**Product**
An eight-string acoustic mandolin in the A-style: teardrop body, no scroll, no electronics.

**Who and why**
Advancing students and session players who have outgrown a starter instrument. They play unamplified with fiddles and banjos, and they want one that a repairer can keep going for decades.

**Volume and cost**
- 3,000 a year
- Factory cost aim: €220 complete

**Must fit**
- Standard loop-end sets, four pairs tuned G, D, A, E, 0.28 to 1.02 mm thick; up to 850 N in all at pitch
- Scale 355.6 mm (14 in), as players know it
- Our case: 760 mm long and 290 mm wide inside
- A leather strap up to 2.5 mm thick

**Playing**
- Strings no more than 2.0 mm above fret 12
- Owner can change that height by at least 0.8 mm up and down, without tools
- At least 18 frets; fret 12 lies clear of the body
- Every pair plays a true octave at fret 12
- Loud enough to lead a small acoustic session

**Size and mass**
- No more than 1.1 kg
- Body no deeper than 80 mm at its deepest

**Life and service**
- Rooms and dry outdoor stages, 35 to 65 % humidity
- Neck's bow can be corrected with the strings at pitch
- Owner changes strings by hand; pitch stays where it is set
- A repairer can take the neck off and reset it without cutting the body

## Design

**What 850 N does to a wooden box**

The strings settle most of this instrument. They pull the head toward the tail with up to 850 N, and wherever they bend over the bridge they press down on the top. The box has to stand that for decades and still be light enough to sound.

I first decide where the strings end. If they are tied to a bridge glued on the top, 850 N acts about 19 mm above the wood and twists the top with 16 N·m. If they run on to a tailpiece, the bridge passes only the downward part to the top, and can stay loose and slide to set the octave. I take the tailpiece.

The strings break over the saddle by about 17.5°, so they press with 2 × 850 × sin 8.75° = 259 N. With the saddle 2 mm higher this becomes about 277 N. I design for 300 N.

A flat top doesn't like that. Taken as a strip 117 mm wide and 4.8 mm thick over the 234 mm between the end blocks, spruce sags about 7 mm. It would need heavy bracing, which costs loudness. An arched top carries much of the load in compression, so I arch both plates by 12 mm. With 47.6 mm at the rim the body is 71.6 mm deep. Arches of 18 mm would make it 83.6 mm, over the limit.

**Neck angle and bridge height**

The neck tilts back 5.5° and its face stands 7 mm above the top at the joint. At the bridge, 162 mm further on, the strings are 7 + 15.6 + 8.6 = 31.2 mm above the rim. Less the arch, that leaves a bridge 19.2 mm high. At 3° only 12 mm would be left, and base, wheel and saddle already fill 17 mm with no travel.

The bridge is a rosewood base whose feet fit the arch, two M3 posts 64 mm apart, two brass thumbwheels and a rosewood saddle. Each wheel can go 2 mm down and 2 mm up, which is about 1 mm each way at fret 12. The saddle's ridge steps from pair to pair, because the stiffer pairs need more length.

**The box**

The top is spruce, 4.8 mm at the crown and about 2.9 mm in the hollow near the rim. Two spruce bars run under the bridge feet. Two f-holes, about 110 mm long, leave the middle of the top whole where the bridge presses. The back is maple, 4 mm at its crown. Both are book-matched blanks routed from both sides. At 3,000 a year a router needs no press moulds, and it lets me choose the thickness everywhere.

For the sides I compare a rim sawn from solid with bent strips. A 10 mm solid rim, thick because of its short grain, weighs about 225 g. Bent maple at 2 mm weighs 46 g, with 23 g of mahogany linings. The solid rim would use up the whole mass allowance and waste most of a board, so mass and cost both choose bending.

Plates and binding are cut to final size before gluing. Dowels in the blocks keep the plates from sliding on wet glue.

**A neck that comes off again**

Bolts would have their heads inside a closed body, reachable only through the f-holes. A plain glued butt has little to hold against the strings' tipping pull. I choose a tapered dovetail that drops in from above. Its flanks widen 4° a side toward the top, so it wedges home, and the socket is 1 mm deeper than the tenon so that the shoulder bears. The top has an opening over the socket, hidden under the fretboard support. A repairer frees the board, support and heel with heat, then steams the neck out upward.

The neck is routed maple, 30.2 mm wide at the nut. With the 5 mm fretboard it is 20.5 mm thick there. The pull bows it, and humidity changes the bow, so a bought two-way truss rod lies in a channel 9.2 mm deep. A key pocket behind the nut would take wood where only about 6 mm is left under the channel. I put the socket at the body end, 4.5 mm inside the fretboard's end on the centreline. A 4 mm ball-end key comes up through the gap of about 8 mm between the D and A pairs, so the strings stay at pitch.

**Fretboard, head and case**

The rosewood fretboard has 20 frets. Its slots are sawn right across, and ABS binding hides their ends. The board runs on over the body on a maple wedge. Fret 12 is 17 mm clear of the body's edge.

Eight tuners in one row would add four pitches of 23 mm, making 774 mm, too long for the case. Four a side gives 682 mm with the end pin. I buy the tuners four on a plate. Their 16:1 worms lock themselves, and one plate is quicker to fit than four single tuners.

**The tail**

Cost decides against a cast tailpiece. The base is 1.5 mm S355 steel sheet, laser-cut, bent and nickel-plated, with eight hooks lanced from the plate. It wraps over the rim, so the strings pull its flange against the body and the three screws mainly keep it in place. A 0.4 mm brass cover slides on two upright rails and grips by its own spring. The end pin has a 7 mm waist, 3 mm long, for the strap. The same cost aim gives ABS binding and a milled acrylic nut, which will wear but is cheap to replace.

**Order of assembly**

Sides, blocks, linings and the blocks' dowels are glued first. The top goes on with its bars, the neck drops into its socket, and the back closes the body and runs under the heel. Purfling, binding, truss rod and support follow, then the fretboard, already dotted, bound and fretted. Nut, tuners, tailpiece, end pin and bridge come next. The strings go on before the cover.

**Check against the brief**

- Scale 355.6 mm: met.
- Case: met, 682 × 257 mm in 760 × 290 mm.
- Body depth: met, 71.6 mm against 80.
- Mass: met, about 0.95 kg against 1.1.
- String height at fret 12: to be tested under load. It is drawn at 1.2 mm (E) to 1.6 mm (G), and the rod has to hold the neck to that.
- Height adjustment: met, about 1 mm each way where 0.8 is asked, by finger, with the strings slackened. Fully down, the E pair is only 0.2 mm over fret 12, too low to play.
- Frets: met, 20, with fret 12 clear of the body.
- Strap: met, 3 mm of waist for 2.5 mm of leather.
- Loop-end sets: the 1.6 mm post holes pass the 1.02 mm string; the loops' fit on the 2 mm hooks is to be tested.
- Bow set at pitch: the layout allows it; to be tested with a key.
- True octave: to be tested. The saddle sits back about 1 mm for E, 3.5 for A, 1.5 for D and 4.5 for G. The G figure is more than the 4 mm I would like; if that pair plays flat, its step of the ridge must move toward the nut.
- 850 N string pull: to be tested. I estimate 260 MPa in the tailpiece's main bend against a yield strength of 355, and 15 MPa on the ABS binding beneath against 21. That 21 leaves out creep, and the strings never stop pulling. Before release I must work out the creep, or let in hardwood under the flange in place of the binding. The stress at the roots of the rails has to be worked out too.
- Loudness and humidity: to be tested. Lasting sag of the top under 277 N is not worked out, and has to be before the plate's thickness is released.
- Strings changed by hand: to be tested. The cover should come off with about 20 N; loops may settle into the slots beside the hooks. If they catch there, the 1.5 mm slots must be cut narrower.
- Pitch stays set: to be tested; the worms lock themselves.
- Neck reset: the joint allows it; to be tested.
- Cost: not costed; parts and labour must be added up against €220 before tooling is ordered. Bent sides, sheet-metal tailpiece, plate tuners, ABS binding and acrylic nut serve it.

One visible trade-off remains: the heel is 1.3 mm narrower a side than the body's nose, which leaves a small step.

design.py (build123d, millimetres) builds the pieces and their assembly, and ends with product, the parts list, where each made piece names the folder of its shop programs. Its other words: bodies: what moves as one, the first standing still; joins: how the copies of a body hold; joints: a tree, each at 0 in the pose drawn; holds_by: the pair that keeps a setting, or hand, or load; stops: copies that meet at the end of a range; couples: gears, screws, belts and cables; followers: pushed along until they touch; cables: drawn only; order: each copy with the way it comes from, and how far; show: about six seconds of the product at work; stands: false if it is held, hung or bolted down; comes_out: pulls right out; bends: pressed aside as the other moves; carries: the load of its use; yearly: how many are made in a year; spec: the ratings, loads, sizes and flows of such a product; turn: leaves its place by turning. Part 1 of 2:

FILE: design.py
"""A-style mandolin. On the body, x runs from the bridge to the head, y to the bass side, and z from the back's rim to the top."""
from math import asin, cos, degrees, pi, radians, sin, sqrt, tan

from build123d import *


UP, DOWN = ((Align.CENTER, Align.CENTER, end) for end in (Align.MIN, Align.MAX))

# Body
BOUT, DEPTH, TAIL_X = 128.6, 47.6, -139.5  # half the width, depth at the rim, bridge to tail
PLATE_T, SIDE_T = 3.8, 2  # the plates at the rim, and the sides
TOP_CROWN_T, BACK_CROWN_T, INNER_RECURVE_R = 4.8, 4, 20  # from their crowns the plates thin to about 3 in the recurve
SIDE_H = DEPTH - 2 * PLATE_T
ARCH, ARCH_REACH, RECURVE_R = 12, 112, 70  # rise, radius at which it runs out, hollow near the rim
# Half the rim from the tail, as (length, 0) and (radius, degrees to the right)
TAIL_RUN = [(16.3, 0), (50, 12)]  # flat under the tailpiece
BOUT_RUN = [(BOUT, 78), (121, 47), (60.5, 0)]
NECK_RUN = [(12, 0), (50, -47)]
RIM = TAIL_RUN + BOUT_RUN + NECK_RUN
BINDING_T, PURFLING_T, PURFLING_H = 1.5, 1.2, 1.5
LINING_T, LINING_H = 4, 8  # bent solid, without kerfs
BLOCK_T = 18  # tail block with the side
BAR_L, BAR_H, BAR_T, BAR_LEAN, BAR_SPLAY = 170, 12, 5, 3, 4  # tone bars
F_HOLE = [(-42, 95), (-39.5, 101), (-34, 103), (-27, 100.5), (-23.5, 95), (-24.5, 89.5), (-21.5, 85.5), (-14, 85),
          (0, 86), (16, 87), (34, 85.5), (50, 82), (62.5, 76.5), (69, 68), (67.5, 62.5), (62.5, 60), (57.5, 62),
          (56, 66), (56.5, 71), (52, 74.5), (43, 76), (25, 74.5), (6, 73), (-11, 74.5), (-26, 78.5), (-37, 84.5)]
DOVETAIL_W, DOVETAIL_L, DOVETAIL_ANGLE, DOVETAIL_TAPER = 14, 14, 14, 4  # it wedges home and draws the shoulder tight
SOCKET_L, OPENING_L, OPENING_PLAY, OPENING_R = 15, 20, 0.3, 3.5  # the neck goes in, and is steamed out, through the top
HEEL_CAP = 17  # the back runs on under the heel
DOWEL_D, DOWEL_L, DOWEL_HOLE, DOWEL_IN, DOWEL_SEAT = 3, 6, 3.1, 2, 4.2  # locate plates and fretboard on wet glue
TAIL_DOWEL, NECK_DOWEL, BOARD_DOWELS = (-129.5, 0), (131, 0), [(-29.5, 8.5), (-183, -8.5)]

# Neck: origin at the nut's front edge, on the face that carries the fretboard
SCALE, SET_BACK, FRET_COUNT = 355.6, 2.5, 20
NUT_W, NUT_T, NUT_H, NUT_FALL, TAPER = 30.2, 4.5, 6.5, 8, 1.4
PITCH, OVERSTAND = 5.5, 7  # neck's angle, and its height over the top at the joint
NUT_DEEP, HEEL_DEEP, HEEL_X, HEEL_R, VOLUTE_X, VOLUTE_R = 15.5, 18.5, -148, 25, 22, 30
FLARE_WIDE, FLARE_DEEP, FLARE_L = 43, 31, 42  # how the shaft swells into the head
BOARD_L, BOARD_T, BOARD_R, BOARD_SLANT, BOARD_CORNER = 258.5, 5, 304.8, 27, 3
FRET_W, FRET_H, FRET_INSET, FRET_BEVEL = 1.6, 0.8, 0.3, 30
TANG_T, TANG_H, SLOT_W, SLOT_H = 0.55, 1.5, 0.6, 2.4  # standard mandolin fret wire and slot
FRET_X = [-SCALE * (1 - 2 ** (-n / 12)) for n in range(FRET_COUNT + 1)]
DOT_D, DOT_T, DOT_PAIR, DOT_PLAY, DOT_FRETS = 3, 1.5, 11, 0.2, (5, 7, 10, 12, 15, 17)
SIDE_DOT_D, SIDE_DOT_Z = 1.5, 2.2
SUPPORT_L, TUNNEL_W, TUNNEL_ROOF = 45, 6.5, 3  # the rod's shank passes through the support
ROD_L, ROD_W, ROD_H, ROD_D, ROD_BAR, ROD_BAR_L, ROD_BLOCK = 245, 6, 9, 5, 3, 175, 10  # two-way truss rod
# Its socket lies under the fretboard's end; a 4 mm ball-end key turns it at pitch, tilted 20 degrees up between the D and A pairs
ROD_END, BARREL_D, BARREL_L, ROD_KEY = -254, 7, 14, 4
CHANNEL_END, CHANNEL_PLAY = -6.5, 0.2  # the bar is bedded in silicone, so that it can't buzz

# Headstock: origin behind the nut, under the veneer
HEAD_TILT, HEAD_T, VENEER_T = 12, 13, 2
HEAD_FLARE, HEAD_SHOULDER, HEAD_TAPER, HEAD_ENDS, HEAD_CORNER = (20, 19.5), (38, 33), 4.7, (168.5, 170), 6
HEAD_TIP, HEAD_CROWN, HEAD_NOTCH = (179.5, 0), (175, 10.5), [(173, -2.7), (HEAD_ENDS[1], -9)]
POST_AT, POST_PITCH, POST_D, POST_H, POST_HOLE = (55, 21.3), 23, 6, 12.5, 8  # standard four-on-a-plate mandolin tuners
POST_WAIST_D, POST_WAIST_Z, BUSH_D, BUSH_H, BUSH_L = 4.4, 7.5, 11, 2, 7
RATIO, MODULE, GEAR_T, WORM_D, WORM_L, WORM_Z, TUNER_W, TUNER_T = 16, 0.6, 2.5, 7, 10, -5.5, 16, 1.2
WORM_X = (RATIO * MODULE + WORM_D) / 2
SHAFT_D, STEM_D, BUTTON_OUT, BUTTON_W, BUTTON_L, BUTTON_T = 3.5, 5.4, 22.3, 19, 14.5, 6.5
POST_XS = [k * POST_PITCH for k in range(4)]
TUNER_SCREW_XS = [k * POST_PITCH - 8 for k in range(5)]
TUNER_PILOT, TUNER_PILOT_L = 1.6, 9.5

# Bridge: origin on the crown of the top
BRIDGE_L, BRIDGE_W, BRIDGE_H, BRIDGE_TOP_W, BRIDGE_CORNER = 117, 9.5, 5.5, 6, 3.5
BRIDGE_SCOOP, BRIDGE_RELIEF = [(40, BRIDGE_H), (47, 1.6), (BRIDGE_L / 2, -0.8)], (50, 1.5)  # heights
STUD_Y, STUD_D, STUD_L, STUD_PITCH, STUD_SEAT, STUD_HOLE = 32, 3, 16, 0.5, 5, 3.1  # M3
WHEEL_D, WHEEL_T, WHEEL_EDGE, WHEEL_GAP, WHEEL_RISE = 11.5, 2.5, 0.3, 2, 2  # the wheels stand in the middle of their travel
SADDLE_L, SADDLE_W, SADDLE_END_H, RIDGE_W, RIDGE_FOOT, RIDGE_JOG = 73, 7.4, 7, 1, 6.5, 3
SADDLE_HOLE, SADDLE_SLOPE = (3.7, 3.2), 1.6  # holes close on the posts along the strings; the ridge rises to the bass
RIDGE_XS, NOTCH = (1.5, -1, 1, -2), 0.3  # compensation of the E, A, D and G pairs
SADDLE_ROCK = 3.7  # it rocks on its posts and on the wheels' rims, so that each end is set by itself
SADDLE_RISE = WHEEL_RISE + WHEEL_D / 2 * tan(radians(SADDLE_ROCK))
GAUGES = (0.28, 0.38, 0.66, 1.02)
STRING_PULL, BRIDGE_LOAD = 850, 300  # newtons: all eight at pitch, and their pressure on the saddle at its highest
NUT_SPACING = (7.5, [1.8, 1.9, 2.1, 2.5])  # pair to pair, and within each pair
SADDLE_SPACING, HOOK_SPACING = (12.6, [3.1] * 4), (6.5, [3.25] * 4)
NUT_ACTION, SADDLE_ACTION = 0.1, 2.8  # strings over the frets' line

# Tailpiece: origin under the hook plate, where its bend ends
TAIL_T, TAIL_R, TAIL_RISE, TAIL_L, TAIL_W = 1.5, 2.25, 8, 38, 30.8  # the strings pull its flange against the rim
FLANGE, FLANGE_CORNER = [(22.5, 46), (22.5, 38), (7, 5)], 3  # half of its outline on the tail
HOOK_XS, HOOK_W, HOOK_SLOT, HOOK_WINDOW, HOOK = (12, 24), 2, 1.5, 7.8, [(TAIL_R, 45), (4, 0)]
RAIL_X, RAIL_L, RAIL = 3, 33, [(TAIL_R, 90), (2.8, 0)]  # stiffen the plate and carry the cover
TAIL_SCREWS, TAIL_SCREW_HOLE, TAIL_PILOT = [(-11, 34), (11, 34), (0, 13)], 3.2, 2.1
FELT_X, FELT_L, FELT_W, FELT_T = 35.5, 5, 30, 2  # damps the strings behind the bridge
COVER_T, COVER_R, COVER_Z, COVER_W, COVER_BACK, SKIRT_X, SKIRT_L = 0.4, 2, 7.08, 35.6, -5, -7.4, 40.4
SKIRT, LEAD_IN = [(COVER_R, 117), (4, 0)], (12, 3)  # 0.2 tight on each rail, with a long ramp: about 20 N by thumb
LIP, LIP_SLIT, LIP_CORNER = [(COVER_R, 105), (10.3, 0)], 0.5, 4  # the lip stops on the flange
SCALLOPS = [(39, 17.5, 4.6), (41.5, 8.5, 6), (45.5, 2.5, 5), (49, 0, 3.3)]  # x, y, radius
PIN_Z, PIN_RECESS = 24, (6, 3)  # the end pin is screwed on, so the tailpiece comes off
TAIL_HOLES = TAIL_SCREWS + [(0, PIN_Z)]
PIN_COLLAR, PIN_WAIST, PIN_HEAD, PIN_ROUND = (10, 1.2), (7, 3), (13.5, 5), 2  # diameter and length of each


def course(start, heading, steps, inset=0):
    """Lines and bends, one after the other, moved to their right by inset."""
    way = Vector(1, 0).rotate(Axis.Z, heading)
    at, edges = Vector(start) + way.rotate(Axis.Z, -90) * inset, []
    with BuildLine():
        for size, turn in steps:
            edges.append(JernArc(at, way, size - inset * turn / abs(turn), -turn) if turn else Line(at, at + way * size))
            at, way = edges[-1] @ 1, edges[-1] % 1
    return edges


def between(one, other):
    """The face between two courses."""
    with BuildSketch() as sketch:
        with BuildLine():
            add(one + other)
            Line(one[0] @ 0, other[0] @ 0)
            Line(one[-1] @ 1, other[-1] @ 1)
        make_face()
    return sketch.sketch


def band(start, heading, steps, thickness):
    """A bent strip that lies to the left of its course."""
    return between(course(start, heading, steps), course(start, heading, steps, -thickness))


def rim(inset):
    return course((TAIL_X, 0), 90, RIM, inset)


def arch(rise, recurve_r):
    """The steps from a plate's crown down to its flat rim."""
    crown_r = (ARCH_REACH**2 + rise**2) / (2 * rise) - recurve_r
    turn = degrees(asin(ARCH_REACH / (crown_r + recurve_r)))
    return [(crown_r, turn), (recurve_r, -turn), (BOUT, 0)]


def outer_arch(inset=0):
    return course((0, ARCH + PLATE_T), 0, arch(ARCH, RECURVE_R), inset)


def inner_arch(crown_t, inset=0):
    rise = ARCH + PLATE_T - crown_t
    return course((0, rise), 0, arch(rise, INNER_RECURVE_R), inset)


def board_half(x):
    return NUT_W / 2 - x * tan(radians(TAPER))


def board_top(y):
    return BOARD_T - BOARD_R + sqrt(BOARD_R**2 - y**2)


def ridge_top(y):
    return SADDLE_H + board_top(y) - BOARD_T + y * tan(radians(SADDLE_SLOPE))


def string_ys(spacing):
    return [(k - 1.5) * spacing[0] + side * pair / 2 for k, pair in enumerate(spacing[1]) for side in (-1, 1)]


NOSE_X = (rim(0)[-1] @ 1).X
CROWN_R, BAR_R = outer_arch()[0].radius, inner_arch(TOP_CROWN_T)[0].radius
NUT_X = (SCALE + SET_BACK) * cos(radians(PITCH)) - (BOARD_T + FRET_H + SADDLE_ACTION) * sin(radians(PITCH))
JOINT_X = (NOSE_X - NUT_X) / cos(radians(PITCH))
ON_NECK = Location((NOSE_X, 0, DEPTH + OVERSTAND), (0, PITCH, 0)) * Pos(X=-JOINT_X)
ON_HEAD = Location((NUT_T, 0, 0), (0, HEAD_TILT, 0))
ON_TAIL = Plane.YZ.offset(TAIL_X)
ON_HOOKS = Location((TAIL_X + TAIL_R, 0, DEPTH), (0, -TAIL_RISE, 0)) * Pos(Z=TAIL_R)
ROWS = [Location((POST_AT[0], side * POST_AT[1], 0), -side * HEAD_TAPER) for side in (-1, 1)]
POSTS = [row * Pos(X=x) for row in ROWS for x in POST_XS]
TUNER_SCREWS = [row * Pos(x, 0, -HEAD_T) for row in ROWS for x in TUNER_SCREW_XS]
DOT_XS = [(FRET_X[n - 1] + FRET_X[n]) / 2 for n in DOT_FRETS]
DOTS = [(x, y, board_top(y) - DOT_T) for n, x in zip(DOT_FRETS, DOT_XS) for y in ((-DOT_PAIR, DOT_PAIR) if n == 12 else (0,))]
SIDE_DOTS = [Location((x, board_half(x), SIDE_DOT_Z), -TAPER) * Rot(X=90) for x in DOT_XS]
HOOKS = [(HOOK_XS[k % 2], y) for k, y in enumerate(string_ys(HOOK_SPACING))]
WHEEL_Z = DEPTH + ARCH + BRIDGE_H + WHEEL_GAP
SADDLE_H = (ON_NECK * Pos(-SCALE - SET_BACK, 0, BOARD_T + FRET_H + SADDLE_ACTION)).position.Z + NOTCH - WHEEL_Z - WHEEL_T


def body_outline(inset, first=0, last=None):
    """What the rim encloses, from one of its runs to another."""
    with BuildSketch() as sketch:
        with BuildLine():
            edges = rim(inset)[first:last]
            add(edges)
            corners = [edges[-1] @ 1] + ([rim(BLOCK_T)[last - 1] @ 1] if last else [])
            starts = [rim(SIDE_T + LINING_T)[first] @ 0, edges[0] @ 0] if first else [edges[0] @ 0]
            Polyline(*corners, (corners[-1].X, 0), *([(starts[0].X, 0)] if first else []), *starts)
        make_face()
        mirror(about=Plane.XZ)
    return sketch.sketch


def rim_strip(inset, thickness, height):
    with BuildPart() as strip:
        with BuildSketch():
            add(between(rim(inset), rim(inset + thickness)))
            mirror(about=Plane.XZ)
        extrude(amount=height)
    return strip.part


def dovetail_half(z, deep=0):
    return DOVETAIL_W / 2 + (z - PLATE_T) * tan(radians(DOVETAIL_TAPER)) + deep * tan(radians(DOVETAIL_ANGLE))


def dovetail_section(z, length, play=0):
    half, end = dovetail_half(z) + play, dovetail_half(z, length) + play
    with BuildSketch() as sketch:
        Polygon((NOSE_X, -half), (NOSE_X, half), (NOSE_X - length, end), (NOSE_X - length, -end), align=None)
    return sketch.sketch


def dovetail(length):
    """Tenon and socket share their flanks; the socket is deeper, so that the shoulder bears."""
    lean = Vector(0, tan(radians(DOVETAIL_TAPER)), 1)
    with BuildPart() as wedge:
        extrude(Pos(Z=PLATE_T) * dovetail_section(PLATE_T, length), (DEPTH - PLATE_T) * lean.length, dir=lean.normalized())
        mirror(about=Plane.XZ)
    return wedge.part


def arched_plate(outline, crown_t):
    with BuildPart() as plate:
        with BuildSketch(Plane.XZ):
            add(between(outer_arch(), inner_arch(crown_t)))
        revolve(axis=Axis.Z)
        extrude(outline, ARCH + 2 * PLATE_T, both=True, mode=Mode.INTERSECT)
        with Locations(TAIL_DOWEL, NECK_DOWEL):
            Cylinder(DOWEL_HOLE / 2, DOWEL_IN, align=UP, mode=Mode.SUBTRACT)
    return plate.part


def back_outline():
    nose = rim(BINDING_T)[-1] @ 1
    with BuildSketch() as sketch:
        with BuildLine():
            add(rim(BINDING_T))
            mirror(about=Plane.XZ)
            ThreePointArc(nose, (NOSE_X + HEEL_CAP, 0), (nose.X, -nose.Y))
        make_face()
    return sketch.sketch


def make_back():
    return arched_plate(back_outline(), BACK_CROWN_T)


def f_holes():
    with BuildSketch() as sketch:
        with BuildLine():
            Spline(*F_HOLE, periodic=True)
        make_face()
        mirror(about=Plane.XZ)
    return sketch.sketch


def top_outline():
    with BuildSketch() as sketch:
        add(body_outline(BINDING_T))
        add(dovetail_section(DEPTH, OPENING_L, OPENING_PLAY), mode=Mode.SUBTRACT)
        fillet(sketch.vertices().sort_by_distance((NOSE_X - 2 * OPENING_L, 0, 0))[:2], OPENING_R)
    return sketch.sketch


def make_top():
    with BuildPart() as top:
        add(arched_plate(top_outline(), TOP_CROWN_T))
        extrude(f_holes(), ARCH + PLATE_T, both=True, mode=Mode.SUBTRACT)
        with Locations((0, 0, PLATE_T - PURFLING_H)):
            add(rim_strip(0, BINDING_T + PURFLING_T, PLATE_T), mode=Mode.SUBTRACT)
    return top.part


def make_bass_side():
    with BuildPart() as side:
        with BuildSketch(Plane.XY.offset(PLATE_T)):
            add(between(rim(0), rim(SIDE_T)))
        extrude(amount=SIDE_H)
        with BuildSketch(ON_TAIL):
            with Locations(*TAIL_HOLES):
                Circle(TAIL_SCREW_HOLE / 2)
        extrude(amount=SIDE_T, mode=Mode.SUBTRACT)
    return side.part


def make_treble_side():
    return make_bass_side().mirror(Plane.XZ)


def make_lining():
    run = slice(len(TAIL_RUN), -len(NECK_RUN))
    with BuildPart() as lining:
        extrude(between(rim(SIDE_T)[run], rim(SIDE_T + LINING_T)[run]), LINING_H / 2, both=True)
    return lining.part


def dowel_seats(at):
    """On the lower and the upper face of a block, with z out of it."""
    return [Location((*at, PLATE_T), (180, 0, 0)), Pos(*at, PLATE_T + SIDE_H)]


def make_tail_block():
    with BuildPart() as block:
        with BuildSketch(Plane.XY.offset(PLATE_T)):
            add(body_outline(SIDE_T, last=len(TAIL_RUN)))
        extrude(amount=SIDE_H)
        with Locations(ON_TAIL.offset(SIDE_T)):
            with Locations(*TAIL_HOLES):
                Hole(TAIL_PILOT / 2)
        with Locations(*dowel_seats(TAIL_DOWEL)):
            Hole(DOWEL_HOLE / 2, DOWEL_SEAT)
    return block.part


def make_neck_block():
    with BuildPart() as block:
        with BuildSketch(Plane.XY.offset(PLATE_T)):
            add(body_outline(SIDE_T, first=-len(NECK_RUN)))
        extrude(amount=SIDE_H)
        add(dovetail(SOCKET_L), mode=Mode.SUBTRACT)
        with Locations(*dowel_seats(NECK_DOWEL)):
            Hole(DOWEL_HOLE / 2, DOWEL_SEAT)
    return block.part


def make_tone_bar():
    with BuildPart() as bar:
        with BuildSketch():
            Circle(BAR_R, align=(Align.CENTER, Align.MAX))
            Rectangle(BAR_L, 2 * BAR_H, mode=Mode.INTERSECT)
        extrude(amount=BAR_T / 2, both=True)
    return bar.part


def make_body_binding():
    return rim_strip(0, BINDING_T, PLATE_T)


def make_purfling():
    return rim_strip(BINDING_T, PURFLING_T, PURFLING_H)


def head_outline():
    x, y = HEAD_SHOULDER
    bass, treble = ((end, side * (y - (end - x) * tan(radians(HEAD_TAPER)))) for end, side in zip(HEAD_ENDS, (1, -1)))
    with BuildSketch() as sketch:
        with BuildLine():
            ThreePointArc((0, NUT_W / 2), HEAD_FLARE, HEAD_SHOULDER)
            mirror(about=Plane.XZ)
            Line((0, NUT_W / 2), (0, -NUT_W / 2))
            Line(HEAD_SHOULDER, bass)
            ThreePointArc(bass, HEAD_CROWN, HEAD_TIP)
            notch = ThreePointArc(HEAD_TIP, *HEAD_NOTCH)
            Polyline(notch @ 1, treble, (x, -y))
        make_face()
        fillet([sketch.vertices().sort_by_distance((*corner, 0))[0] for corner in (bass, treble)], HEAD_CORNER)
    return sketch.sketch


def neck_section(place, half, deep):
    """A half ellipse whose sides run on past the fretboard's face."""
    with BuildSketch(place * Plane.YZ.location) as sketch:
        with BuildLine():
            EllipticalCenterArc((0, 0), half, deep, start_angle=180, arc_size=180)
            Polyline((half, 0), (half, HEEL_R), (-half, HEEL_R), (-half, 0))
        make_face()
    return sketch.sketch


def neck_shaft():
    """Sections that fan round the heel, taper to the nut and swell into the head."""
    sweep_r, sections = HEEL_DEEP + HEEL_R, []
    for turn in range(105, 0, -15):
        x = max(HEEL_X - sweep_r * tan(radians(min(turn, 60))), JOINT_X)
        place = Location((HEEL_X, 0, -sweep_r), (0, -min(turn, 90), 0)) * Pos(-HEEL_R * (turn > 90) / 2, 0, sweep_r)
        sections.append(neck_section(place, board_half(x), HEEL_DEEP))
    for k in range(13):
        x = HEEL_X + (NUT_T - HEEL_X) * k / 12
        sections.append(neck_section(Pos(X=x), board_half(x), HEEL_DEEP + (NUT_DEEP - HEEL_DEEP) * k / 12))
    flare = [neck_section(Pos(X=NUT_T + FLARE_L * f), board_half(NUT_T) + FLARE_WIDE * f**2, NUT_DEEP + FLARE_DEEP * f**2)
             for f in (0, 0.25, 0.5, 0.75, 1)]
    with BuildPart() as shaft:
        loft(sections)
        loft(flare)
    return shaft.part


def make_neck():
    on_body, far = ON_NECK.inverse(), 2 * HEAD_TIP[0]
    with BuildPart() as waste:  # round the shaft
        with Locations((FLARE_L, 0, 0)):
            Box(far, far, far, align=(Align.MAX, Align.CENTER, Align.CENTER))
        add(neck_shaft(), mode=Mode.SUBTRACT)
    with BuildPart() as neck:
        with BuildSketch(Plane.XZ):
            with BuildLine():
                tip, heel = (ON_HEAD * Pos(far / 2 + 5, 0, 0)).position, (on_body * Pos(NOSE_X, 0, PLATE_T)).position
                back = course(Vector(tip.X, tip.Z) + Vector(0, -HEAD_T).rotate(Axis.Z, -HEAD_TILT), 180 - HEAD_TILT,
                              [(far / 2 + 5 - VOLUTE_X, 0), (VOLUTE_R, -90 - HEAD_TILT + PITCH)])
                add(back)
                Polyline(back[-1] @ 1, Vector(heel.X, heel.Z) + Vector(2 * HEEL_R, 0).rotate(Axis.Z, PITCH), (heel.X, heel.Z),
                         (JOINT_X, 0), (NUT_T, 0), (tip.X, tip.Z), back[0] @ 0)
            make_face()
        extrude(amount=HEAD_SHOULDER[1] + 5, both=True)
        with BuildSketch(ON_HEAD):
            Rectangle(far, far, align=(Align.MIN, Align.CENTER))
            add(head_outline(), mode=Mode.SUBTRACT)
        extrude(amount=far, both=True, mode=Mode.SUBTRACT)
        add(waste.part, mode=Mode.SUBTRACT)
        add(on_body * dovetail(DOVETAIL_L))
        with BuildSketch():
            with Locations((CHANNEL_END, 0)):
                RectangleRounded(ROD_L, ROD_W + CHANNEL_PLAY, ROD_W / 2, align=(Align.MAX, Align.CENTER))
        extrude(amount=-ROD_H - CHANNEL_PLAY, mode=Mode.SUBTRACT)
        with Locations(*BOARD_DOWELS):
            Hole(DOWEL_HOLE / 2, DOWEL_SEAT)
        with Locations(*(ON_HEAD * post for post in POSTS)):
            Hole(POST_HOLE / 2)
        with Locations(*(ON_HEAD * screw for screw in TUNER_SCREWS)):
            Cylinder(TUNER_PILOT / 2, 2 * TUNER_PILOT_L, mode=Mode.SUBTRACT)
    return neck.part


def make_head_veneer():
    """Pins of the gluing caul line its holes up with the neck's."""
    with BuildPart() as veneer:
        with BuildSketch():
            add(head_outline())
            with Locations(*POSTS):
                Circle(POST_HOLE / 2, mode=Mode.SUBTRACT)
        extrude(amount=VENEER_T)
    return veneer.part


def board_outline(inset=0):
    ends = [-(BOARD_L - side * NUT_W / 2 * tan(radians(BOARD_SLANT))) / (1 + side * tan(radians(TAPER)) * tan(radians(BOARD_SLANT))) for side in (1, -1)]
    with BuildSketch() as sketch:
        Polygon((NUT_T, board_half(NUT_T)), (ends[0], board_half(ends[0])), (ends[1], -board_half(ends[1])), (NUT_T, -board_half(NUT_T)), align=None)
        fillet(sketch.vertices().sort_by(Axis.Y)[-1], BOARD_CORNER)
        if inset:
            offset(amount=-inset, kind=Kind.INTERSECTION)
        split(bisect_by=Plane.YZ, keep=Keep.BOTTOM)
    return sketch.sketch

def cambered(outline):
    """A part of the fretboard, with its radius on top."""
    with BuildPart() as part:
        extrude(outline, BOARD_T + 1, dir=(0, 0, 1))
        with Locations((0, 0, BOARD_T - BOARD_R)):
            Cylinder(BOARD_R, 2 * SCALE, rotation=(0, 90, 0), mode=Mode.INTERSECT)
    return part.part


def make_fretboard():
    with BuildPart() as board:
        add(cambered(board_outline(BINDING_T)))
        with Locations(*((x, 0, BOARD_T) for x in FRET_X[1:])):
            Box(SLOT_W, 2 * NUT_W, 2 * SLOT_H, mode=Mode.SUBTRACT)
        with Locations(*DOTS):
            Cylinder((DOT_D + DOT_PLAY) / 2, BOARD_T, align=UP, mode=Mode.SUBTRACT)
        with Locations(*BOARD_DOWELS):
            Cylinder(DOWEL_HOLE / 2, DOWEL_IN, align=UP, mode=Mode.SUBTRACT)
    return board.part


def board_binding(keep):
    """The binding round the fretboard, parted at its point along the inside of the slanted end."""
    end = board_outline(BINDING_T).edges().filter_by(GeomType.LINE).sort_by(Axis.X)[0]
    with BuildSketch() as sketch:
        add(board_outline())
        add(board_outline(BINDING_T), mode=Mode.SUBTRACT)
        with Locations(Location(sketch.vertices().sort_by(Axis.X)[0].center(), -BOARD_SLANT)):  # the strip ends square
            Rectangle(4 * BINDING_T, 2 * BINDING_T * tan(radians(BOARD_SLANT + TAPER)) - 0.1, mode=Mode.SUBTRACT)
        with BuildSketch(mode=keep):
            with Locations(Location(end.center(), -BOARD_SLANT)):
                Rectangle(2 * SCALE, 2 * SCALE, align=(Align.MIN, Align.CENTER))
            split(bisect_by=Plane.XZ)
    return cambered(sketch.sketch)


def make_bass_binding():
    with BuildPart() as binding:
        add(board_binding(Mode.SUBTRACT))
        with Locations(*SIDE_DOTS):
            Hole((SIDE_DOT_D + DOT_PLAY) / 2, 2 * BINDING_T)
    return binding.part


def make_treble_binding():
    return board_binding(Mode.INTERSECT)


def make_fret(n):
    """Radiused fret wire; the crown laps the binding. It is drawn as bevelled after fitting, and without its barbs."""
    half, axis = board_half(FRET_X[n]) - FRET_INSET, Axis((0, 0, -BOARD_R), (-1, 0, 0))
    with BuildPart() as fret:
        with BuildSketch(Plane.XZ):
            Ellipse(FRET_W / 2, FRET_H)
            split(bisect_by=Plane.XZ, keep=Keep.BOTTOM)
        revolve(axis=axis, revolution_arc=degrees(NUT_W / BOARD_R))
        split(bisect_by=Plane(Location((0, half, board_top(half) - BOARD_T), (90 + FRET_BEVEL, 0, 0))))
        with BuildSketch(Plane.XZ):
            with Locations((0, FRET_H / 2)):
                Rectangle(TANG_T, TANG_H + FRET_H / 2, align=(Align.CENTER, Align.MAX))
        revolve(axis=axis, revolution_arc=degrees((half - BINDING_T) / BOARD_R))
        mirror(about=Plane.XZ)
    return fret.part


def make_dot(d):
    with BuildPart() as dot:
        Cylinder(d / 2, DOT_T, align=UP)
    return dot.part


def make_dowel():
    with BuildPart() as dowel:
        Cylinder(DOWEL_D / 2, DOWEL_L, align=UP)
    return dowel.part


def make_fretboard_support():
    """A wedge on the top; it stands in the body's frame, like the blocks."""
    with BuildPart() as support:
        with BuildSketch(Plane.XY.offset(DEPTH)):
            Polygon(*((NOSE_X - x, side * board_half(JOINT_X - x)) for x, side in ((0, -1), (0, 1), (SUPPORT_L, 1), (SUPPORT_L, -1))), align=None)
        extrude(amount=2 * OVERSTAND)
        split(bisect_by=Plane(ON_NECK), keep=Keep.BOTTOM)
        with Locations(ON_NECK * Pos(JOINT_X, 0, -TUNNEL_ROOF)):
            Box(3 * SUPPORT_L, TUNNEL_W, 2 * OVERSTAND, align=DOWN, mode=Mode.SUBTRACT)
    return support.part


def grooves(spacing, underside):
    """V-grooves of 90 degrees for the eight strings, as (y, z of the root)."""
    return [(y, underside(y) - 0.2 * GAUGES[k // 2]) for k, y in enumerate(string_ys(spacing))]


NUT_GROOVES = grooves(NUT_SPACING, lambda y: board_top(y) + FRET_H + NUT_ACTION)
SADDLE_GROOVES = grooves(SADDLE_SPACING, lambda y: ridge_top(y) - NOTCH)


def make_nut():
    with BuildPart() as nut:
        with BuildSketch(Plane.YZ):
            with Locations((0, NUT_H - BOARD_R)):
                Circle(BOARD_R)
            Rectangle(NUT_W, 2 * NUT_H + 1, align=(Align.CENTER, Align.MIN), mode=Mode.INTERSECT)
            for y, z in NUT_GROOVES:
                Polygon((y, z), (y + 2, z + 2), (y - 2, z + 2), align=None, mode=Mode.SUBTRACT)
        extrude(amount=NUT_T / cos(radians(NUT_FALL)), dir=Vector(1, 0, 0).rotate(Axis.Y, NUT_FALL))
        split(bisect_by=Plane.XY)
    return nut.part


def make_bridge_base():
    with BuildPart() as base:
        with BuildSketch(Plane.YZ):
            with BuildLine():
                scoop = ThreePointArc(*BRIDGE_SCOOP)
                Polyline(scoop @ 1, (BRIDGE_L / 2, -BRIDGE_H), (0, -BRIDGE_H), (0, BRIDGE_H), scoop @ 0)
            make_face()
            mirror(about=Plane.YZ)
            with Locations((0, -CROWN_R)):
                Circle(CROWN_R, mode=Mode.SUBTRACT)  # the feet fit the arch
            with Locations((0, BRIDGE_RELIEF[1] - BRIDGE_RELIEF[0])):
                Circle(BRIDGE_RELIEF[0], mode=Mode.SUBTRACT)
        extrude(amount=BRIDGE_W, both=True)
        with BuildSketch():
            RectangleRounded(BRIDGE_W, BRIDGE_L, BRIDGE_CORNER)
        extrude(amount=2 * BRIDGE_H, both=True, mode=Mode.INTERSECT)
        with BuildSketch(Plane.XZ):  # the flanks lean in
            Polygon((BRIDGE_W / 2, 1), (BRIDGE_W / 2, BRIDGE_H), (BRIDGE_TOP_W / 2, BRIDGE_H), align=None)
            mirror(about=Plane.YZ)
        extrude(amount=BRIDGE_L, both=True, mode=Mode.SUBTRACT)
        with Locations((0, STUD_Y, BRIDGE_H), (0, -STUD_Y, BRIDGE_H)):
            Hole(STUD_HOLE / 2, STUD_SEAT)
    return base.part


def make_saddle():
    with BuildPart() as saddle:
        for k, x in enumerate(RIDGE_XS):  # the ridge steps from pair to pair
            for side in (-1, 1):
                y = (k - 1.5) * SADDLE_SPACING[0] + side * (SADDLE_SPACING[0] - RIDGE_JOG) / 2
                top = ridge_top(y)
                with BuildSketch(Plane.XZ.offset(-y)):
                    Polygon((-SADDLE_W / 2, 0), (SADDLE_W / 2, 0), (SADDLE_W / 2, RIDGE_FOOT), (x + RIDGE_W / 2, top),
                            (x - RIDGE_W / 2, top), (-SADDLE_W / 2, RIDGE_FOOT), align=None)
        loft(ruled=True)
        with BuildSketch():
            SlotOverall(SADDLE_L, SADDLE_W, rotation=90)
            Rectangle(SADDLE_W, 2 * y, mode=Mode.SUBTRACT)
            with Locations((0, STUD_Y), (0, -STUD_Y)):
                SlotOverall(*SADDLE_HOLE, rotation=90, mode=Mode.SUBTRACT)
        extrude(amount=SADDLE_END_H)
        with BuildSketch(Plane.YZ):
            for y, z in SADDLE_GROOVES:
                Polygon((y, z), (y + 1, z + 1), (y - 1, z + 1), align=None)
        extrude(amount=SADDLE_W, both=True, mode=Mode.SUBTRACT)
    return saddle.part


def make_thumbwheel():
    """Its rim is knurled on the lathe and drawn smooth."""
    with BuildPart() as wheel:
        Cylinder(WHEEL_D / 2, WHEEL_T, align=UP)
        chamfer(wheel.edges().filter_by(GeomType.CIRCLE), WHEEL_EDGE)
        Hole(STUD_D / 2)
    return wheel.part


def make_bridge_post():
    with BuildPart() as post:
        Cylinder(STUD_D / 2, STUD_L, align=DOWN)
    return post.part


def flange_outline():
    """In y and z of the body, up to where the bend begins."""
    with BuildSketch() as sketch:
        Polygon(*FLANGE, *((-y, z) for y, z in reversed(FLANGE)), align=None)
        fillet(sketch.vertices(), FLANGE_CORNER)
        with Locations((0, DEPTH)):
            Rectangle(TAIL_W, 2 * FLANGE_CORNER, align=(Align.CENTER, Align.MAX))
        with Locations(*TAIL_HOLES):
            Circle(TAIL_SCREW_HOLE / 2, mode=Mode.SUBTRACT)
    return sketch.sketch


def make_tailpiece_base():
    with BuildPart() as base:
        with BuildSketch():
            Rectangle(TAIL_L, TAIL_W, align=(Align.MIN, Align.CENTER))
            with Locations(*HOOKS):
                Rectangle(HOOK_WINDOW, HOOK_W + 2 * HOOK_SLOT, align=(Align.MAX, Align.CENTER), mode=Mode.SUBTRACT)
        extrude(amount=TAIL_T)
        with BuildSketch(Plane.XZ):
            add(band((0, TAIL_T), 180, [(TAIL_R + TAIL_T, TAIL_RISE - 90)], TAIL_T))
        extrude(amount=TAIL_W / 2, both=True)
        with BuildSketch(ON_HOOKS.inverse() * ON_TAIL.location):
            add(flange_outline())
        extrude(amount=-TAIL_T)
        for x, y in HOOKS:
            with BuildSketch(Plane.XZ.offset(-y)):
                add(band((x, TAIL_T), 180, HOOK, TAIL_T))
            extrude(amount=HOOK_W / 2, both=True)
        with BuildSketch(Plane.YZ.offset(RAIL_X)):
            add(band((-TAIL_W / 2, TAIL_T), 180, RAIL, TAIL_T))
            mirror(about=Plane.YZ)
        extrude(amount=RAIL_L, dir=(1, 0, 0))
    return base.part


def cover_outline():
    with BuildSketch() as sketch:
        with Locations((COVER_BACK, 0)):
            Rectangle(SCALLOPS[0][0] - COVER_BACK, COVER_W / 2, align=Align.MIN)
        Polygon((SCALLOPS[0][0], 0), *(spot[:2] for spot in reversed(SCALLOPS)), align=None)
        for x, y, r in SCALLOPS:
            with Locations((x, y)):
                Circle(r)
        split(bisect_by=Plane.XZ, keep=Keep.BOTTOM)
        mirror(about=Plane.XZ)
    return sketch.sketch


def make_tailpiece_cover():
    with BuildPart() as cover:
        extrude(cover_outline(), COVER_T, dir=(0, 0, 1))
        with BuildSketch(Plane.YZ.offset(SKIRT_X)):  # the skirts toe in, and the rails spread their tips
            add(band((COVER_W / 2, 0), 0, SKIRT, COVER_T))
            mirror(about=Plane.YZ)
        extrude(amount=SKIRT_L, dir=(1, 0, 0))
        front, tip = SKIRT_X + SKIRT_L, cover.part.bounding_box().min.Z
        with BuildSketch(Plane.XZ):
            Polygon((front - LEAD_IN[0], tip), (front, tip), (front, tip + LEAD_IN[1]), align=None)
        extrude(amount=COVER_W, both=True, mode=Mode.SUBTRACT)
        with BuildSketch(Plane((COVER_BACK, 0, 0), (-1, 0, 0), (0, 1, 0))):
            add(band((0, 0), 0, LIP, COVER_T))
        extrude(amount=COVER_W / 2 - LIP_SLIT, both=True)
        fillet([edge for edge in cover.edges() if edge.length < 1.1 * COVER_T and edge.center().Z < tip], LIP_CORNER)
    return cover.part


def make_damper_felt():
    with BuildPart() as felt:
        with BuildSketch():
            RectangleRounded(FELT_L, FELT_W, 1)
        extrude(amount=FELT_T)
    return felt.part


def make_end_pin():
    with BuildPart() as pin:
        z = 0
        for d, length in (PIN_COLLAR, PIN_WAIST, PIN_HEAD):
            with Locations((0, 0, z)):
                Cylinder(d / 2, length, align=UP)
            z += length
        fillet(pin.edges().filter_by(GeomType.CIRCLE).group_by(SortBy.RADIUS)[-1], PIN_ROUND)
        with Locations((0, 0, z)):
            CounterBoreHole(TAIL_SCREW_HOLE / 2, PIN_RECESS[0] / 2, PIN_RECESS[1])
    return pin.part


def make_screw(d, length, head_d, head_h):
    with BuildPart() as screw:
        Cylinder(head_d / 2, head_h, align=UP)
        fillet(screw.edges().sort_by(Axis.Z)[-1], head_h * 0.6)
        with Locations((0, 0, head_h)):  # cross recess
            for angle in (0, 90):
                Box(head_d / 2, head_d / 8, head_h, rotation=(0, 0, angle), mode=Mode.SUBTRACT)
        Cylinder(d / 2, length, align=DOWN)
        chamfer(screw.edges().sort_by(Axis.Z)[0], d / 3)
    return screw.part


def make_tuner_plate():
    """Its back lies on z = 0, with the first post at the origin."""
    with BuildPart() as plate:
        with BuildSketch():
            with Locations((TUNER_SCREW_XS[2], 0)):
                RectangleRounded(4 * POST_PITCH + 8, TUNER_W, 4)
            for xs, d in ((POST_XS, POST_D + 0.1), (TUNER_SCREW_XS, 2.4)):
                with Locations(*((x, 0) for x in xs)):
                    Circle(d / 2, mode=Mode.SUBTRACT)
        extrude(amount=-TUNER_T)
        with BuildSketch(*(Plane.XZ.offset(side * (WORM_L + TUNER_T + 0.1) / 2) for side in (-1, 1))):  # the worms' ears
            with Locations(*((x + WORM_X, WORM_Z) for x in POST_XS)):
                Circle(3)
                Rectangle(6, -WORM_Z, align=(Align.CENTER, Align.MIN))
                Circle(SHAFT_D / 2 + 0.05, mode=Mode.SUBTRACT)
        extrude(amount=TUNER_T / 2, both=True)
    return plate.part


def make_tuner_post():
    """With its gear and the gear's screw."""
    top, pitch_r = HEAD_T + POST_H, RATIO * MODULE / 2
    with BuildPart() as post:
        with BuildSketch(Plane.XZ):
            with Locations((0, WORM_Z)):
                Rectangle(POST_D / 2, top - WORM_Z, align=Align.MIN)
            fillet(vertices().group_by(Axis.Y)[-1].sort_by(Axis.X)[-1], POST_D / 3)
            with Locations((POST_WAIST_D / 2 + POST_D / 2, HEAD_T + POST_WAIST_Z)):
                Circle(POST_D / 2, mode=Mode.SUBTRACT)
        revolve(axis=Axis.Z)
        with Locations(Location((0, 0, HEAD_T + POST_WAIST_Z + 1), (0, 90, 0))):
            Hole(0.8)  # for the string's end
        with Locations((0, 0, -TUNER_T - 0.05)):
            Cylinder(pitch_r - 1.25 * MODULE, GEAR_T / 2 - WORM_Z - TUNER_T, align=DOWN)
        with BuildSketch(Plane.XY.offset(WORM_Z)):
            with PolarLocations(pitch_r - 1.5 * MODULE, RATIO):
                Polygon((0, -0.75 * MODULE), (2.4 * MODULE, -0.12 * MODULE), (2.4 * MODULE, 0.12 * MODULE), (0, 0.75 * MODULE), align=None)
        extrude(amount=GEAR_T / 2, both=True)
        with Locations(Location((0, 0, WORM_Z - GEAR_T / 2), (180, 0, 0))):
            add(make_screw(2.5, 3, 5, 1.6))
    return post.part


def make_tuner_worm():
    """Along z, with the button's end up; left-handed, so that anticlockwise raises the pitch."""
    lead, root, ear = pi * MODULE, WORM_D / 2 - 1.25 * MODULE, WORM_L / 2 + TUNER_T + 0.1
    with BuildPart() as worm:
        Cylinder(root + 0.1, WORM_L)
        with BuildLine():
            path = Helix(lead, 4 * lead, root, center=(0, 0, -2 * lead), lefthand=True)
        with BuildSketch(Plane.XZ):
            with Locations((root, -2 * lead)):
                Polygon((0, -1.1 * MODULE), (2.15 * MODULE, -0.3 * MODULE), (2.15 * MODULE, 0.3 * MODULE), (0, 1.1 * MODULE), align=None)
        sweep(path=path, is_frenet=True)
        Cylinder(SHAFT_D / 2, 2 * ear + 1)
        with Locations((0, 0, ear)):
            Cone(STEM_D / 2 + 0.3, STEM_D / 2 - 0.5, BUTTON_OUT - BUTTON_L / 2 - ear - 0.8, align=UP)
        with Locations((0, 0, BUTTON_OUT - BUTTON_L / 2 + 0.5)):
            Cylinder(STEM_D / 2 + 0.3, 1.3, align=DOWN)
    return worm.part


def make_tuner_button():
    with BuildPart() as button:
        with BuildSketch(Plane.XZ):
            with Locations((0, BUTTON_OUT)):
                Ellipse(BUTTON_W / 2, BUTTON_L / 2)
        extrude(amount=BUTTON_T / 2, both=True)
        fillet(button.edges().filter_by(GeomType.ELLIPSE), BUTTON_T * 0.45)
        split(bisect_by=Plane.XY.offset(BUTTON_OUT - BUTTON_L / 2 + 0.5))
    return button.part


def make_bushing():
    with BuildPart() as bushing:
        Cylinder(BUSH_D / 2, BUSH_H, align=UP)
        fillet(bushing.edges().sort_by(Axis.Z)[-1], BUSH_H * 0.8)
        Cylinder(POST_HOLE / 2 + 0.045, BUSH_L, align=DOWN)  # its knurl bites deeper into the wood
        Hole(POST_D / 2 + 0.05)
    return bushing.part


def make_truss_bar():
    """About the rod's axis, from the key's end."""
    start = ROD_L - ROD_BAR_L
    with BuildPart() as bar:
        with Locations((start, 0, ROD_H / 2 - ROD_BAR / 2)):
            Box(ROD_BAR_L, ROD_W, ROD_BAR, align=(Align.MIN, Align.CENTER, Align.MIN))
        with Locations((start + ROD_BLOCK / 2, 0, ROD_BAR / 2), (ROD_L - ROD_BLOCK / 2, 0, ROD_BAR / 2)):
            Box(ROD_BLOCK, ROD_W, ROD_H)  # end blocks, threaded right and left
        Cylinder(ROD_D / 2 + 0.03, 2 * ROD_L - 4, rotation=(0, 90, 0), mode=Mode.SUBTRACT)
    return bar.part


def make_truss_rod():
    with BuildPart() as rod:
        for d, length in ((BARREL_D, BARREL_L), (ROD_D, ROD_L - 3)):
            with BuildSketch(Plane.YZ):
                Circle(d / 2)
            extrude(amount=length)
        with BuildSketch(Plane.YZ):
            RegularPolygon(ROD_KEY / 2, 6, major_radius=False)
        extrude(amount=2 * ROD_KEY, mode=Mode.SUBTRACT)
    return rod.part


BODY = Location((0, 0, ARCH + 0.3), (0, -2.02, 0))
NECK = BODY * ON_NECK
HEAD = NECK * ON_HEAD
TAIL = BODY * ON_TAIL.location
END_PIN = TAIL * Location((0, PIN_Z, -TAIL_T), (180, 0, 0))
HOOK_PLATE = BODY * ON_HOOKS
ROD = NECK * Pos(ROD_END, 0, -(ROD_H + ROD_BAR) / 2)
SADDLE = BODY * Pos(Z=WHEEL_Z + WHEEL_T)
WHEELS = [BODY * Pos(0, side * STUD_Y, WHEEL_Z) for side in (-1, 1)]
FRET_SEATS = [NECK * Pos(x, 0, BOARD_T) for x in FRET_X]
GEARS = [HEAD * post * Pos(Z=-HEAD_T) for post in POSTS]
WORMS = [gear * Location((WORM_X, 0, WORM_Z), (90 if k < 4 else -90, 0, 0)) for k, gear in enumerate(GEARS)]

if __name__ == "__main__":
    lining, tone_bar, binding, face_dot, side_dot = make_lining(), make_tone_bar(), make_body_binding(), make_dot(DOT_D), make_dot(SIDE_DOT_D)
    plate, post, worm, button, bushing = make_tuner_plate(), make_tuner_post(), make_tuner_worm(), make_tuner_button(), make_bushing()
    tuner_screw, tail_screw, pin_screw = make_screw(2.2, 9.5, 4.2, 1.8), make_screw(2.9, 16, 5.5, 2.4), make_screw(2.9, 25, 5.5, 2.4)
    stud, wheel, dowel = make_bridge_post(), make_thumbwheel(), make_dowel()
    linings = [BODY * Location((0, 0, DEPTH / 2 + up * (SIDE_H - LINING_H) / 2), (flip, 0, 0)) for up in (-1, 1) for flip in (0, 180)]
    bars = [BODY * Location((0, 0, DEPTH + ARCH - TOP_CROWN_T - BAR_R), -side * BAR_SPLAY) * Rot(X=90 - side * BAR_LEAN) * Pos(Y=BAR_R) for side in (-1, 1)]
    seats = [BODY * seat for at in (TAIL_DOWEL, NECK_DOWEL) for seat in dowel_seats(at)] + [NECK * Pos(at) for at in BOARD_DOWELS]
    assembly = Compound(children=[
        BODY * Pos(Z=DEPTH - PLATE_T) * make_top(),  # Top-1
        BODY * Location((0, 0, PLATE_T), (180, 0, 0)) * make_back(),  # Back-1
        BODY * make_bass_side(),  # Bass side-1
        BODY * make_treble_side(),  # Treble side-1
        *[place * lining for place in linings],  # Lining
        BODY * make_tail_block(),  # Tail block-1
        BODY * make_neck_block(),  # Neck block-1
        *[seat * Pos(Z=-DOWEL_SEAT) * dowel for seat in seats],  # Dowel
        *[place * tone_bar for place in bars],  # Tone bar
        *[BODY * Pos(Z=z) * binding for z in (0, DEPTH - PLATE_T)],  # Body binding
        BODY * Pos(Z=DEPTH - PURFLING_H) * make_purfling(),  # Purfling-1
        NECK * make_neck(),  # Neck-1
        HEAD * make_head_veneer(),  # Head veneer-1
        ROD * make_truss_bar(),  # Truss bar-1
        ROD * make_truss_rod(),  # Truss rod-1
        BODY * make_fretboard_support(),  # Fretboard support-1
        NECK * make_fretboard(),  # Fretboard-1

        NECK * make_bass_binding(),  # Bass binding-1
        NECK * make_treble_binding(),  # Treble binding-1
        *[NECK * Pos(dot) * face_dot for dot in DOTS],  # Face dot
        *[NECK * place * side_dot for place in SIDE_DOTS],  # Side dot
        FRET_SEATS[1] * make_fret(1),  # Fret 1-1
        FRET_SEATS[2] * make_fret(2),  # Fret 2-1
        FRET_SEATS[3] * make_fret(3),  # Fret 3-1
        FRET_SEATS[4] * make_fret(4),  # Fret 4-1
        FRET_SEATS[5] * make_fret(5),  # Fret 5-1
        FRET_SEATS[6] * make_fret(6),  # Fret 6-1
        FRET_SEATS[7] * make_fret(7),  # Fret 7-1
        FRET_SEATS[8] * make_fret(8),  # Fret 8-1
        FRET_SEATS[9] * make_fret(9),  # Fret 9-1
        FRET_SEATS[10] * make_fret(10),  # Fret 10-1
        FRET_SEATS[11] * make_fret(11),  # Fret 11-1
        FRET_SEATS[12] * make_fret(12),  # Fret 12-1
        FRET_SEATS[13] * make_fret(13),  # Fret 13-1
        FRET_SEATS[14] * make_fret(14),  # Fret 14-1
        FRET_SEATS[15] * make_fret(15),  # Fret 15-1
        FRET_SEATS[16] * make_fret(16),  # Fret 16-1
        FRET_SEATS[17] * make_fret(17),  # Fret 17-1
        FRET_SEATS[18] * make_fret(18),  # Fret 18-1
        FRET_SEATS[19] * make_fret(19),  # Fret 19-1
        FRET_SEATS[20] * make_fret(20),  # Fret 20-1
        NECK * make_nut(),  # Nut-1
        *[HEAD * place * Pos(Z=VENEER_T) * bushing for place in POSTS],  # Bushing
        *[HEAD * row * Pos(Z=-HEAD_T) * plate for row in ROWS],  # Tuner plate
        *[place * post for place in GEARS],  # Tuner post
        *[place * worm for place in WORMS],  # Tuner worm
        *[place * button for place in WORMS],  # Tuner button
        *[HEAD * place * Location((0, 0, -TUNER_T), (180, 0, 0)) * tuner_screw for place in TUNER_SCREWS],  # Tuner screw
        HOOK_PLATE * make_tailpiece_base(),  # Tailpiece base-1
        HOOK_PLATE * Pos(FELT_X, 0, TAIL_T) * make_damper_felt(),  # Damper felt-1
        HOOK_PLATE * Pos(Z=COVER_Z) * make_tailpiece_cover(),  # Tailpiece cover-1
        *[TAIL * Location((y, z, -TAIL_T), (180, 0, 0)) * tail_screw for y, z in TAIL_SCREWS],  # Tail screw
        END_PIN * make_end_pin(),  # End pin-1
        END_PIN * Pos(Z=PIN_COLLAR[1] + PIN_WAIST[1] + PIN_HEAD[1] - PIN_RECESS[1]) * pin_screw,  # End pin screw-1
        BODY * Pos(Z=DEPTH + ARCH) * make_bridge_base(),  # Bridge base-1
        *[place * Pos(Z=STUD_L - STUD_SEAT - WHEEL_GAP) * stud for place in WHEELS],  # Bridge post
        *[place * wheel for place in WHEELS],  # Thumbwheel
        SADDLE * make_saddle(),  # Saddle-1
    ])


def spot(place, *point):
    return [round(v, 3) for v in (place * Pos(*point)).position] if point else spot(place, 0, 0, 0)


def way(place, *direction):
    return [round(v, 5) for v in ((place * Pos(*direction)).position - place.position).normalized()]


def copies(name, count):
    return [f"{name}-{k}" for k in range(1, count + 1)]


def made(name, material, finish, **more):
    return {name: {"folder": name.lower().replace(" ", "_"), "material": material, "finish": finish, **more}}


def put(names, place, direction, travel=60):
    return {"put": names, "from": way(place, *direction), "travel": travel}


def string(k):
    """From its loop on the hook over felt, saddle and nut, and twice round its post."""
    d, side = GAUGES[k // 2], 1 if k > 3 else -1
    (x, y), number = HOOKS[k], k if k < 4 else 11 - k
    loop = [HOOK_PLATE * Location((x + u, y + v, TAIL_T + 0.6), turn) for u, v, turn in ((4, 0, 160), (-2, 1.8, 180), (-4, 0, 270), (-2, -1.8, 0), (4, 0, 20))]
    saddle = spot(SADDLE, RIDGE_XS[k // 2], SADDLE_GROOVES[k][0], SADDLE_GROOVES[k][1] + 0.7 * d)
    front, rear = (spot(NECK, x, NUT_GROOVES[k][0], NUT_GROOVES[k][1] + 0.7 * d - x * tan(radians(NUT_FALL))) for x in (0, NUT_T))
    turns = [GEARS[number] * Rot(Z=side * 90 * n) * Pos(0, -side * (POST_WAIST_D + d + 0.2) / 2, HEAD_T + POST_WAIST_Z - 1 + n / 4) for n in range(9)]
    felt = [("frame", spot(HOOK_PLATE, FELT_X - FELT_L / 2, y, TAIL_T + (FELT_T + d) / 2))] * (k % 2)  # the front row rides on it
    ends = [("frame", spot(loop[0])), *felt, ("saddle", saddle), ("frame", front), ("frame", rear), ("frame", spot(turns[0]))]
    runs = [[[body, at, list((Vector(b[1]) - Vector(a[1])).normalized())] for body, at in (a, b)] for a, b in zip(ends, ends[1:])]
    runs += [[[body, spot(place), way(place, 1, 0, 0)] for place in places] for body, places in (("frame", loop), (f"post {number + 1}", turns))]
    return [{"d": d, "finish": "bronze" if k > 3 else "steel", "through": run} for run in runs]


FRETS = [f"Fret {n}-1" for n in range(1, FRET_COUNT + 1)]
SIDES, BLOCKS = ["Bass side-1", "Treble side-1"], ["Tail block-1", "Neck block-1"]
COVER_GRIP = ["Tailpiece cover-1", "Tailpiece base-1"]
TUNERS = "mandolin tuners, four on a plate, open gear, 16:1, posts 6 mm at 23 mm"
TRUSS = f"two-way truss rod {ROD_L} mm with a long shank, 6 x 9, hexagon key 4"
HOOKS_AT = spot(HOOK_PLATE, sum(HOOK_XS) / 2, 0, TAIL_T)
PULL = (Vector(spot(SADDLE, 0, 0, SADDLE_H)) - Vector(HOOKS_AT)).normalized()
IVORY, OUT, IN = "#f1ead2 plastic", (0, 0, 1), (0, 0, -1)
GLUED = {
    "Top-1": SIDES + BLOCKS + ["Lining-3", "Lining-4", "Tone bar-1", "Tone bar-2", "Purfling-1", "Body binding-2", "Fretboard support-1"],
    "Back-1": SIDES + BLOCKS + ["Lining-1", "Lining-2", "Body binding-1", "Neck-1"],
    "Bass side-1": BLOCKS + ["Lining-1", "Lining-3"] + copies("Body binding", 2),
    "Treble side-1": BLOCKS + ["Lining-2", "Lining-4"] + copies("Body binding", 2),
    "Neck-1": ["Neck block-1", "Head veneer-1", "Fretboard-1", "Fretboard support-1", "Nut-1", "Truss bar-1", "Dowel-5", "Dowel-6"],
    "Fretboard-1": ["Fretboard support-1", "Bass binding-1", "Treble binding-1"] + FRETS + copies("Face dot", len(DOTS)),
    "Bass binding-1": copies("Side dot", len(SIDE_DOTS)),
    "Tail block-1": ["Dowel-1", "Dowel-2"], "Neck block-1": ["Dowel-3", "Dowel-4"],
    "Bridge base-1": copies("Bridge post", 2), "Tailpiece base-1": ["Damper felt-1"]}

product = {
    "name": "A-style mandolin", "yearly": 3000, "stands": False,
    "pieces": {
        **made("Top", "spruce", "spruce"), **made("Back", "maple", "maple"), **made("Tone bar", "spruce", "spruce"),
        **made("Bass side", "maple", "maple"), **made("Treble side", "maple", "maple"), **made("Lining", "mahogany", "mahogany"),
        **made("Tail block", "mahogany", "mahogany"), **made("Neck block", "mahogany", "mahogany"), **made("Dowel", "maple", "maple"),
        **made("Body binding", "ABS", IVORY), **made("Purfling", "ABS", "black plastic"),
        **made("Neck", "maple", "maple"), **made("Head veneer", "rosewood", "rosewood"),
        **made("Fretboard support", "maple", "maple"), **made("Fretboard", "rosewood", "rosewood"),
        **made("Bass binding", "ABS", IVORY), **made("Treble binding", "ABS", IVORY),
        **made("Face dot", "acetate", "white pearl"), **made("Side dot", "ABS", "black plastic"), **made("Nut", "acrylic", "#f6f3ea plastic"),
        **made("Bridge base", "rosewood", "rosewood"), **made("Saddle", "rosewood", "rosewood"),
        **made("Thumbwheel", "brass C360", "nickel", threads=[{"male": False, "d": STUD_D, "pitch": STUD_PITCH, "from": [0, 0, 0], "to": [0, 0, WHEEL_T]}]),
        **made("Tailpiece base", "structural steel S355", "nickel"), **made("Tailpiece cover", "brass C260", "nickel", flexible=True),
        **made("Damper felt", "felt", "black"), **made("End pin", "rosewood", "black paint"),
        "Bridge post": {"bought": "ROD M3x16"}, "Tuner screw": {"bought": "TAPPING 2.2x9.5"}, "Tail screw": {"bought": "TAPPING 2.9x16"},
        "End pin screw": {"bought": "TAPPING 2.9x25", "finish": "black steel"},
        **{f"Fret {n}": {"bought": f"radiused fret wire {FRET_W} x {FRET_H}, cut to {2 * (board_half(FRET_X[n]) - FRET_INSET):.1f}",
                         "material": "nickel silver", "finish": "nickel", "grams": 0.5} for n in range(1, FRET_COUNT + 1)},
        "Bushing": {"bought": "tuner post bushing 6 x 8, knurled", "material": "brass", "finish": "chrome", "grams": 2},
        "Tuner plate": {"bought": TUNERS, "material": "steel", "finish": "chrome", "grams": 16},
        "Tuner post": {"bought": TUNERS, "material": "brass", "finish": "chrome", "grams": 8},
        "Tuner worm": {"bought": TUNERS, "material": "steel", "finish": "chrome", "grams": 5},
        "Tuner button": {"bought": TUNERS, "material": "acrylic", "finish": "white pearl", "grams": 1.5},
        "Truss bar": {"bought": TRUSS, "material": "steel", "finish": "steel", "grams": 28},
        "Truss rod": {"bought": TRUSS, "material": "steel", "finish": "black steel", "grams": 38}},
    "bodies": {
        "frame": ["Top-1"], "rod": ["Truss rod-1"], "saddle": ["Saddle-1"], "wheel 1": ["Thumbwheel-1"], "wheel 2": ["Thumbwheel-2"],
        "cover": ["Tailpiece cover-1"],
        **{f"post {k}": [f"Tuner post-{k}"] for k in range(1, 9)},
        **{f"button {k}": [f"Tuner worm-{k}", f"Tuner button-{k}"] for k in range(1, 9)}},
    "joins": [
        *([piece, other, "glue"] for piece, others in GLUED.items() for other in others),
        *([bushing, "Neck-1", "press"] for bushing in copies("Bushing", 8)),
        ["Bridge base-1", "Top-1", "rests"]],  # the strings hold it down, and it is pushed along the top to set the octave
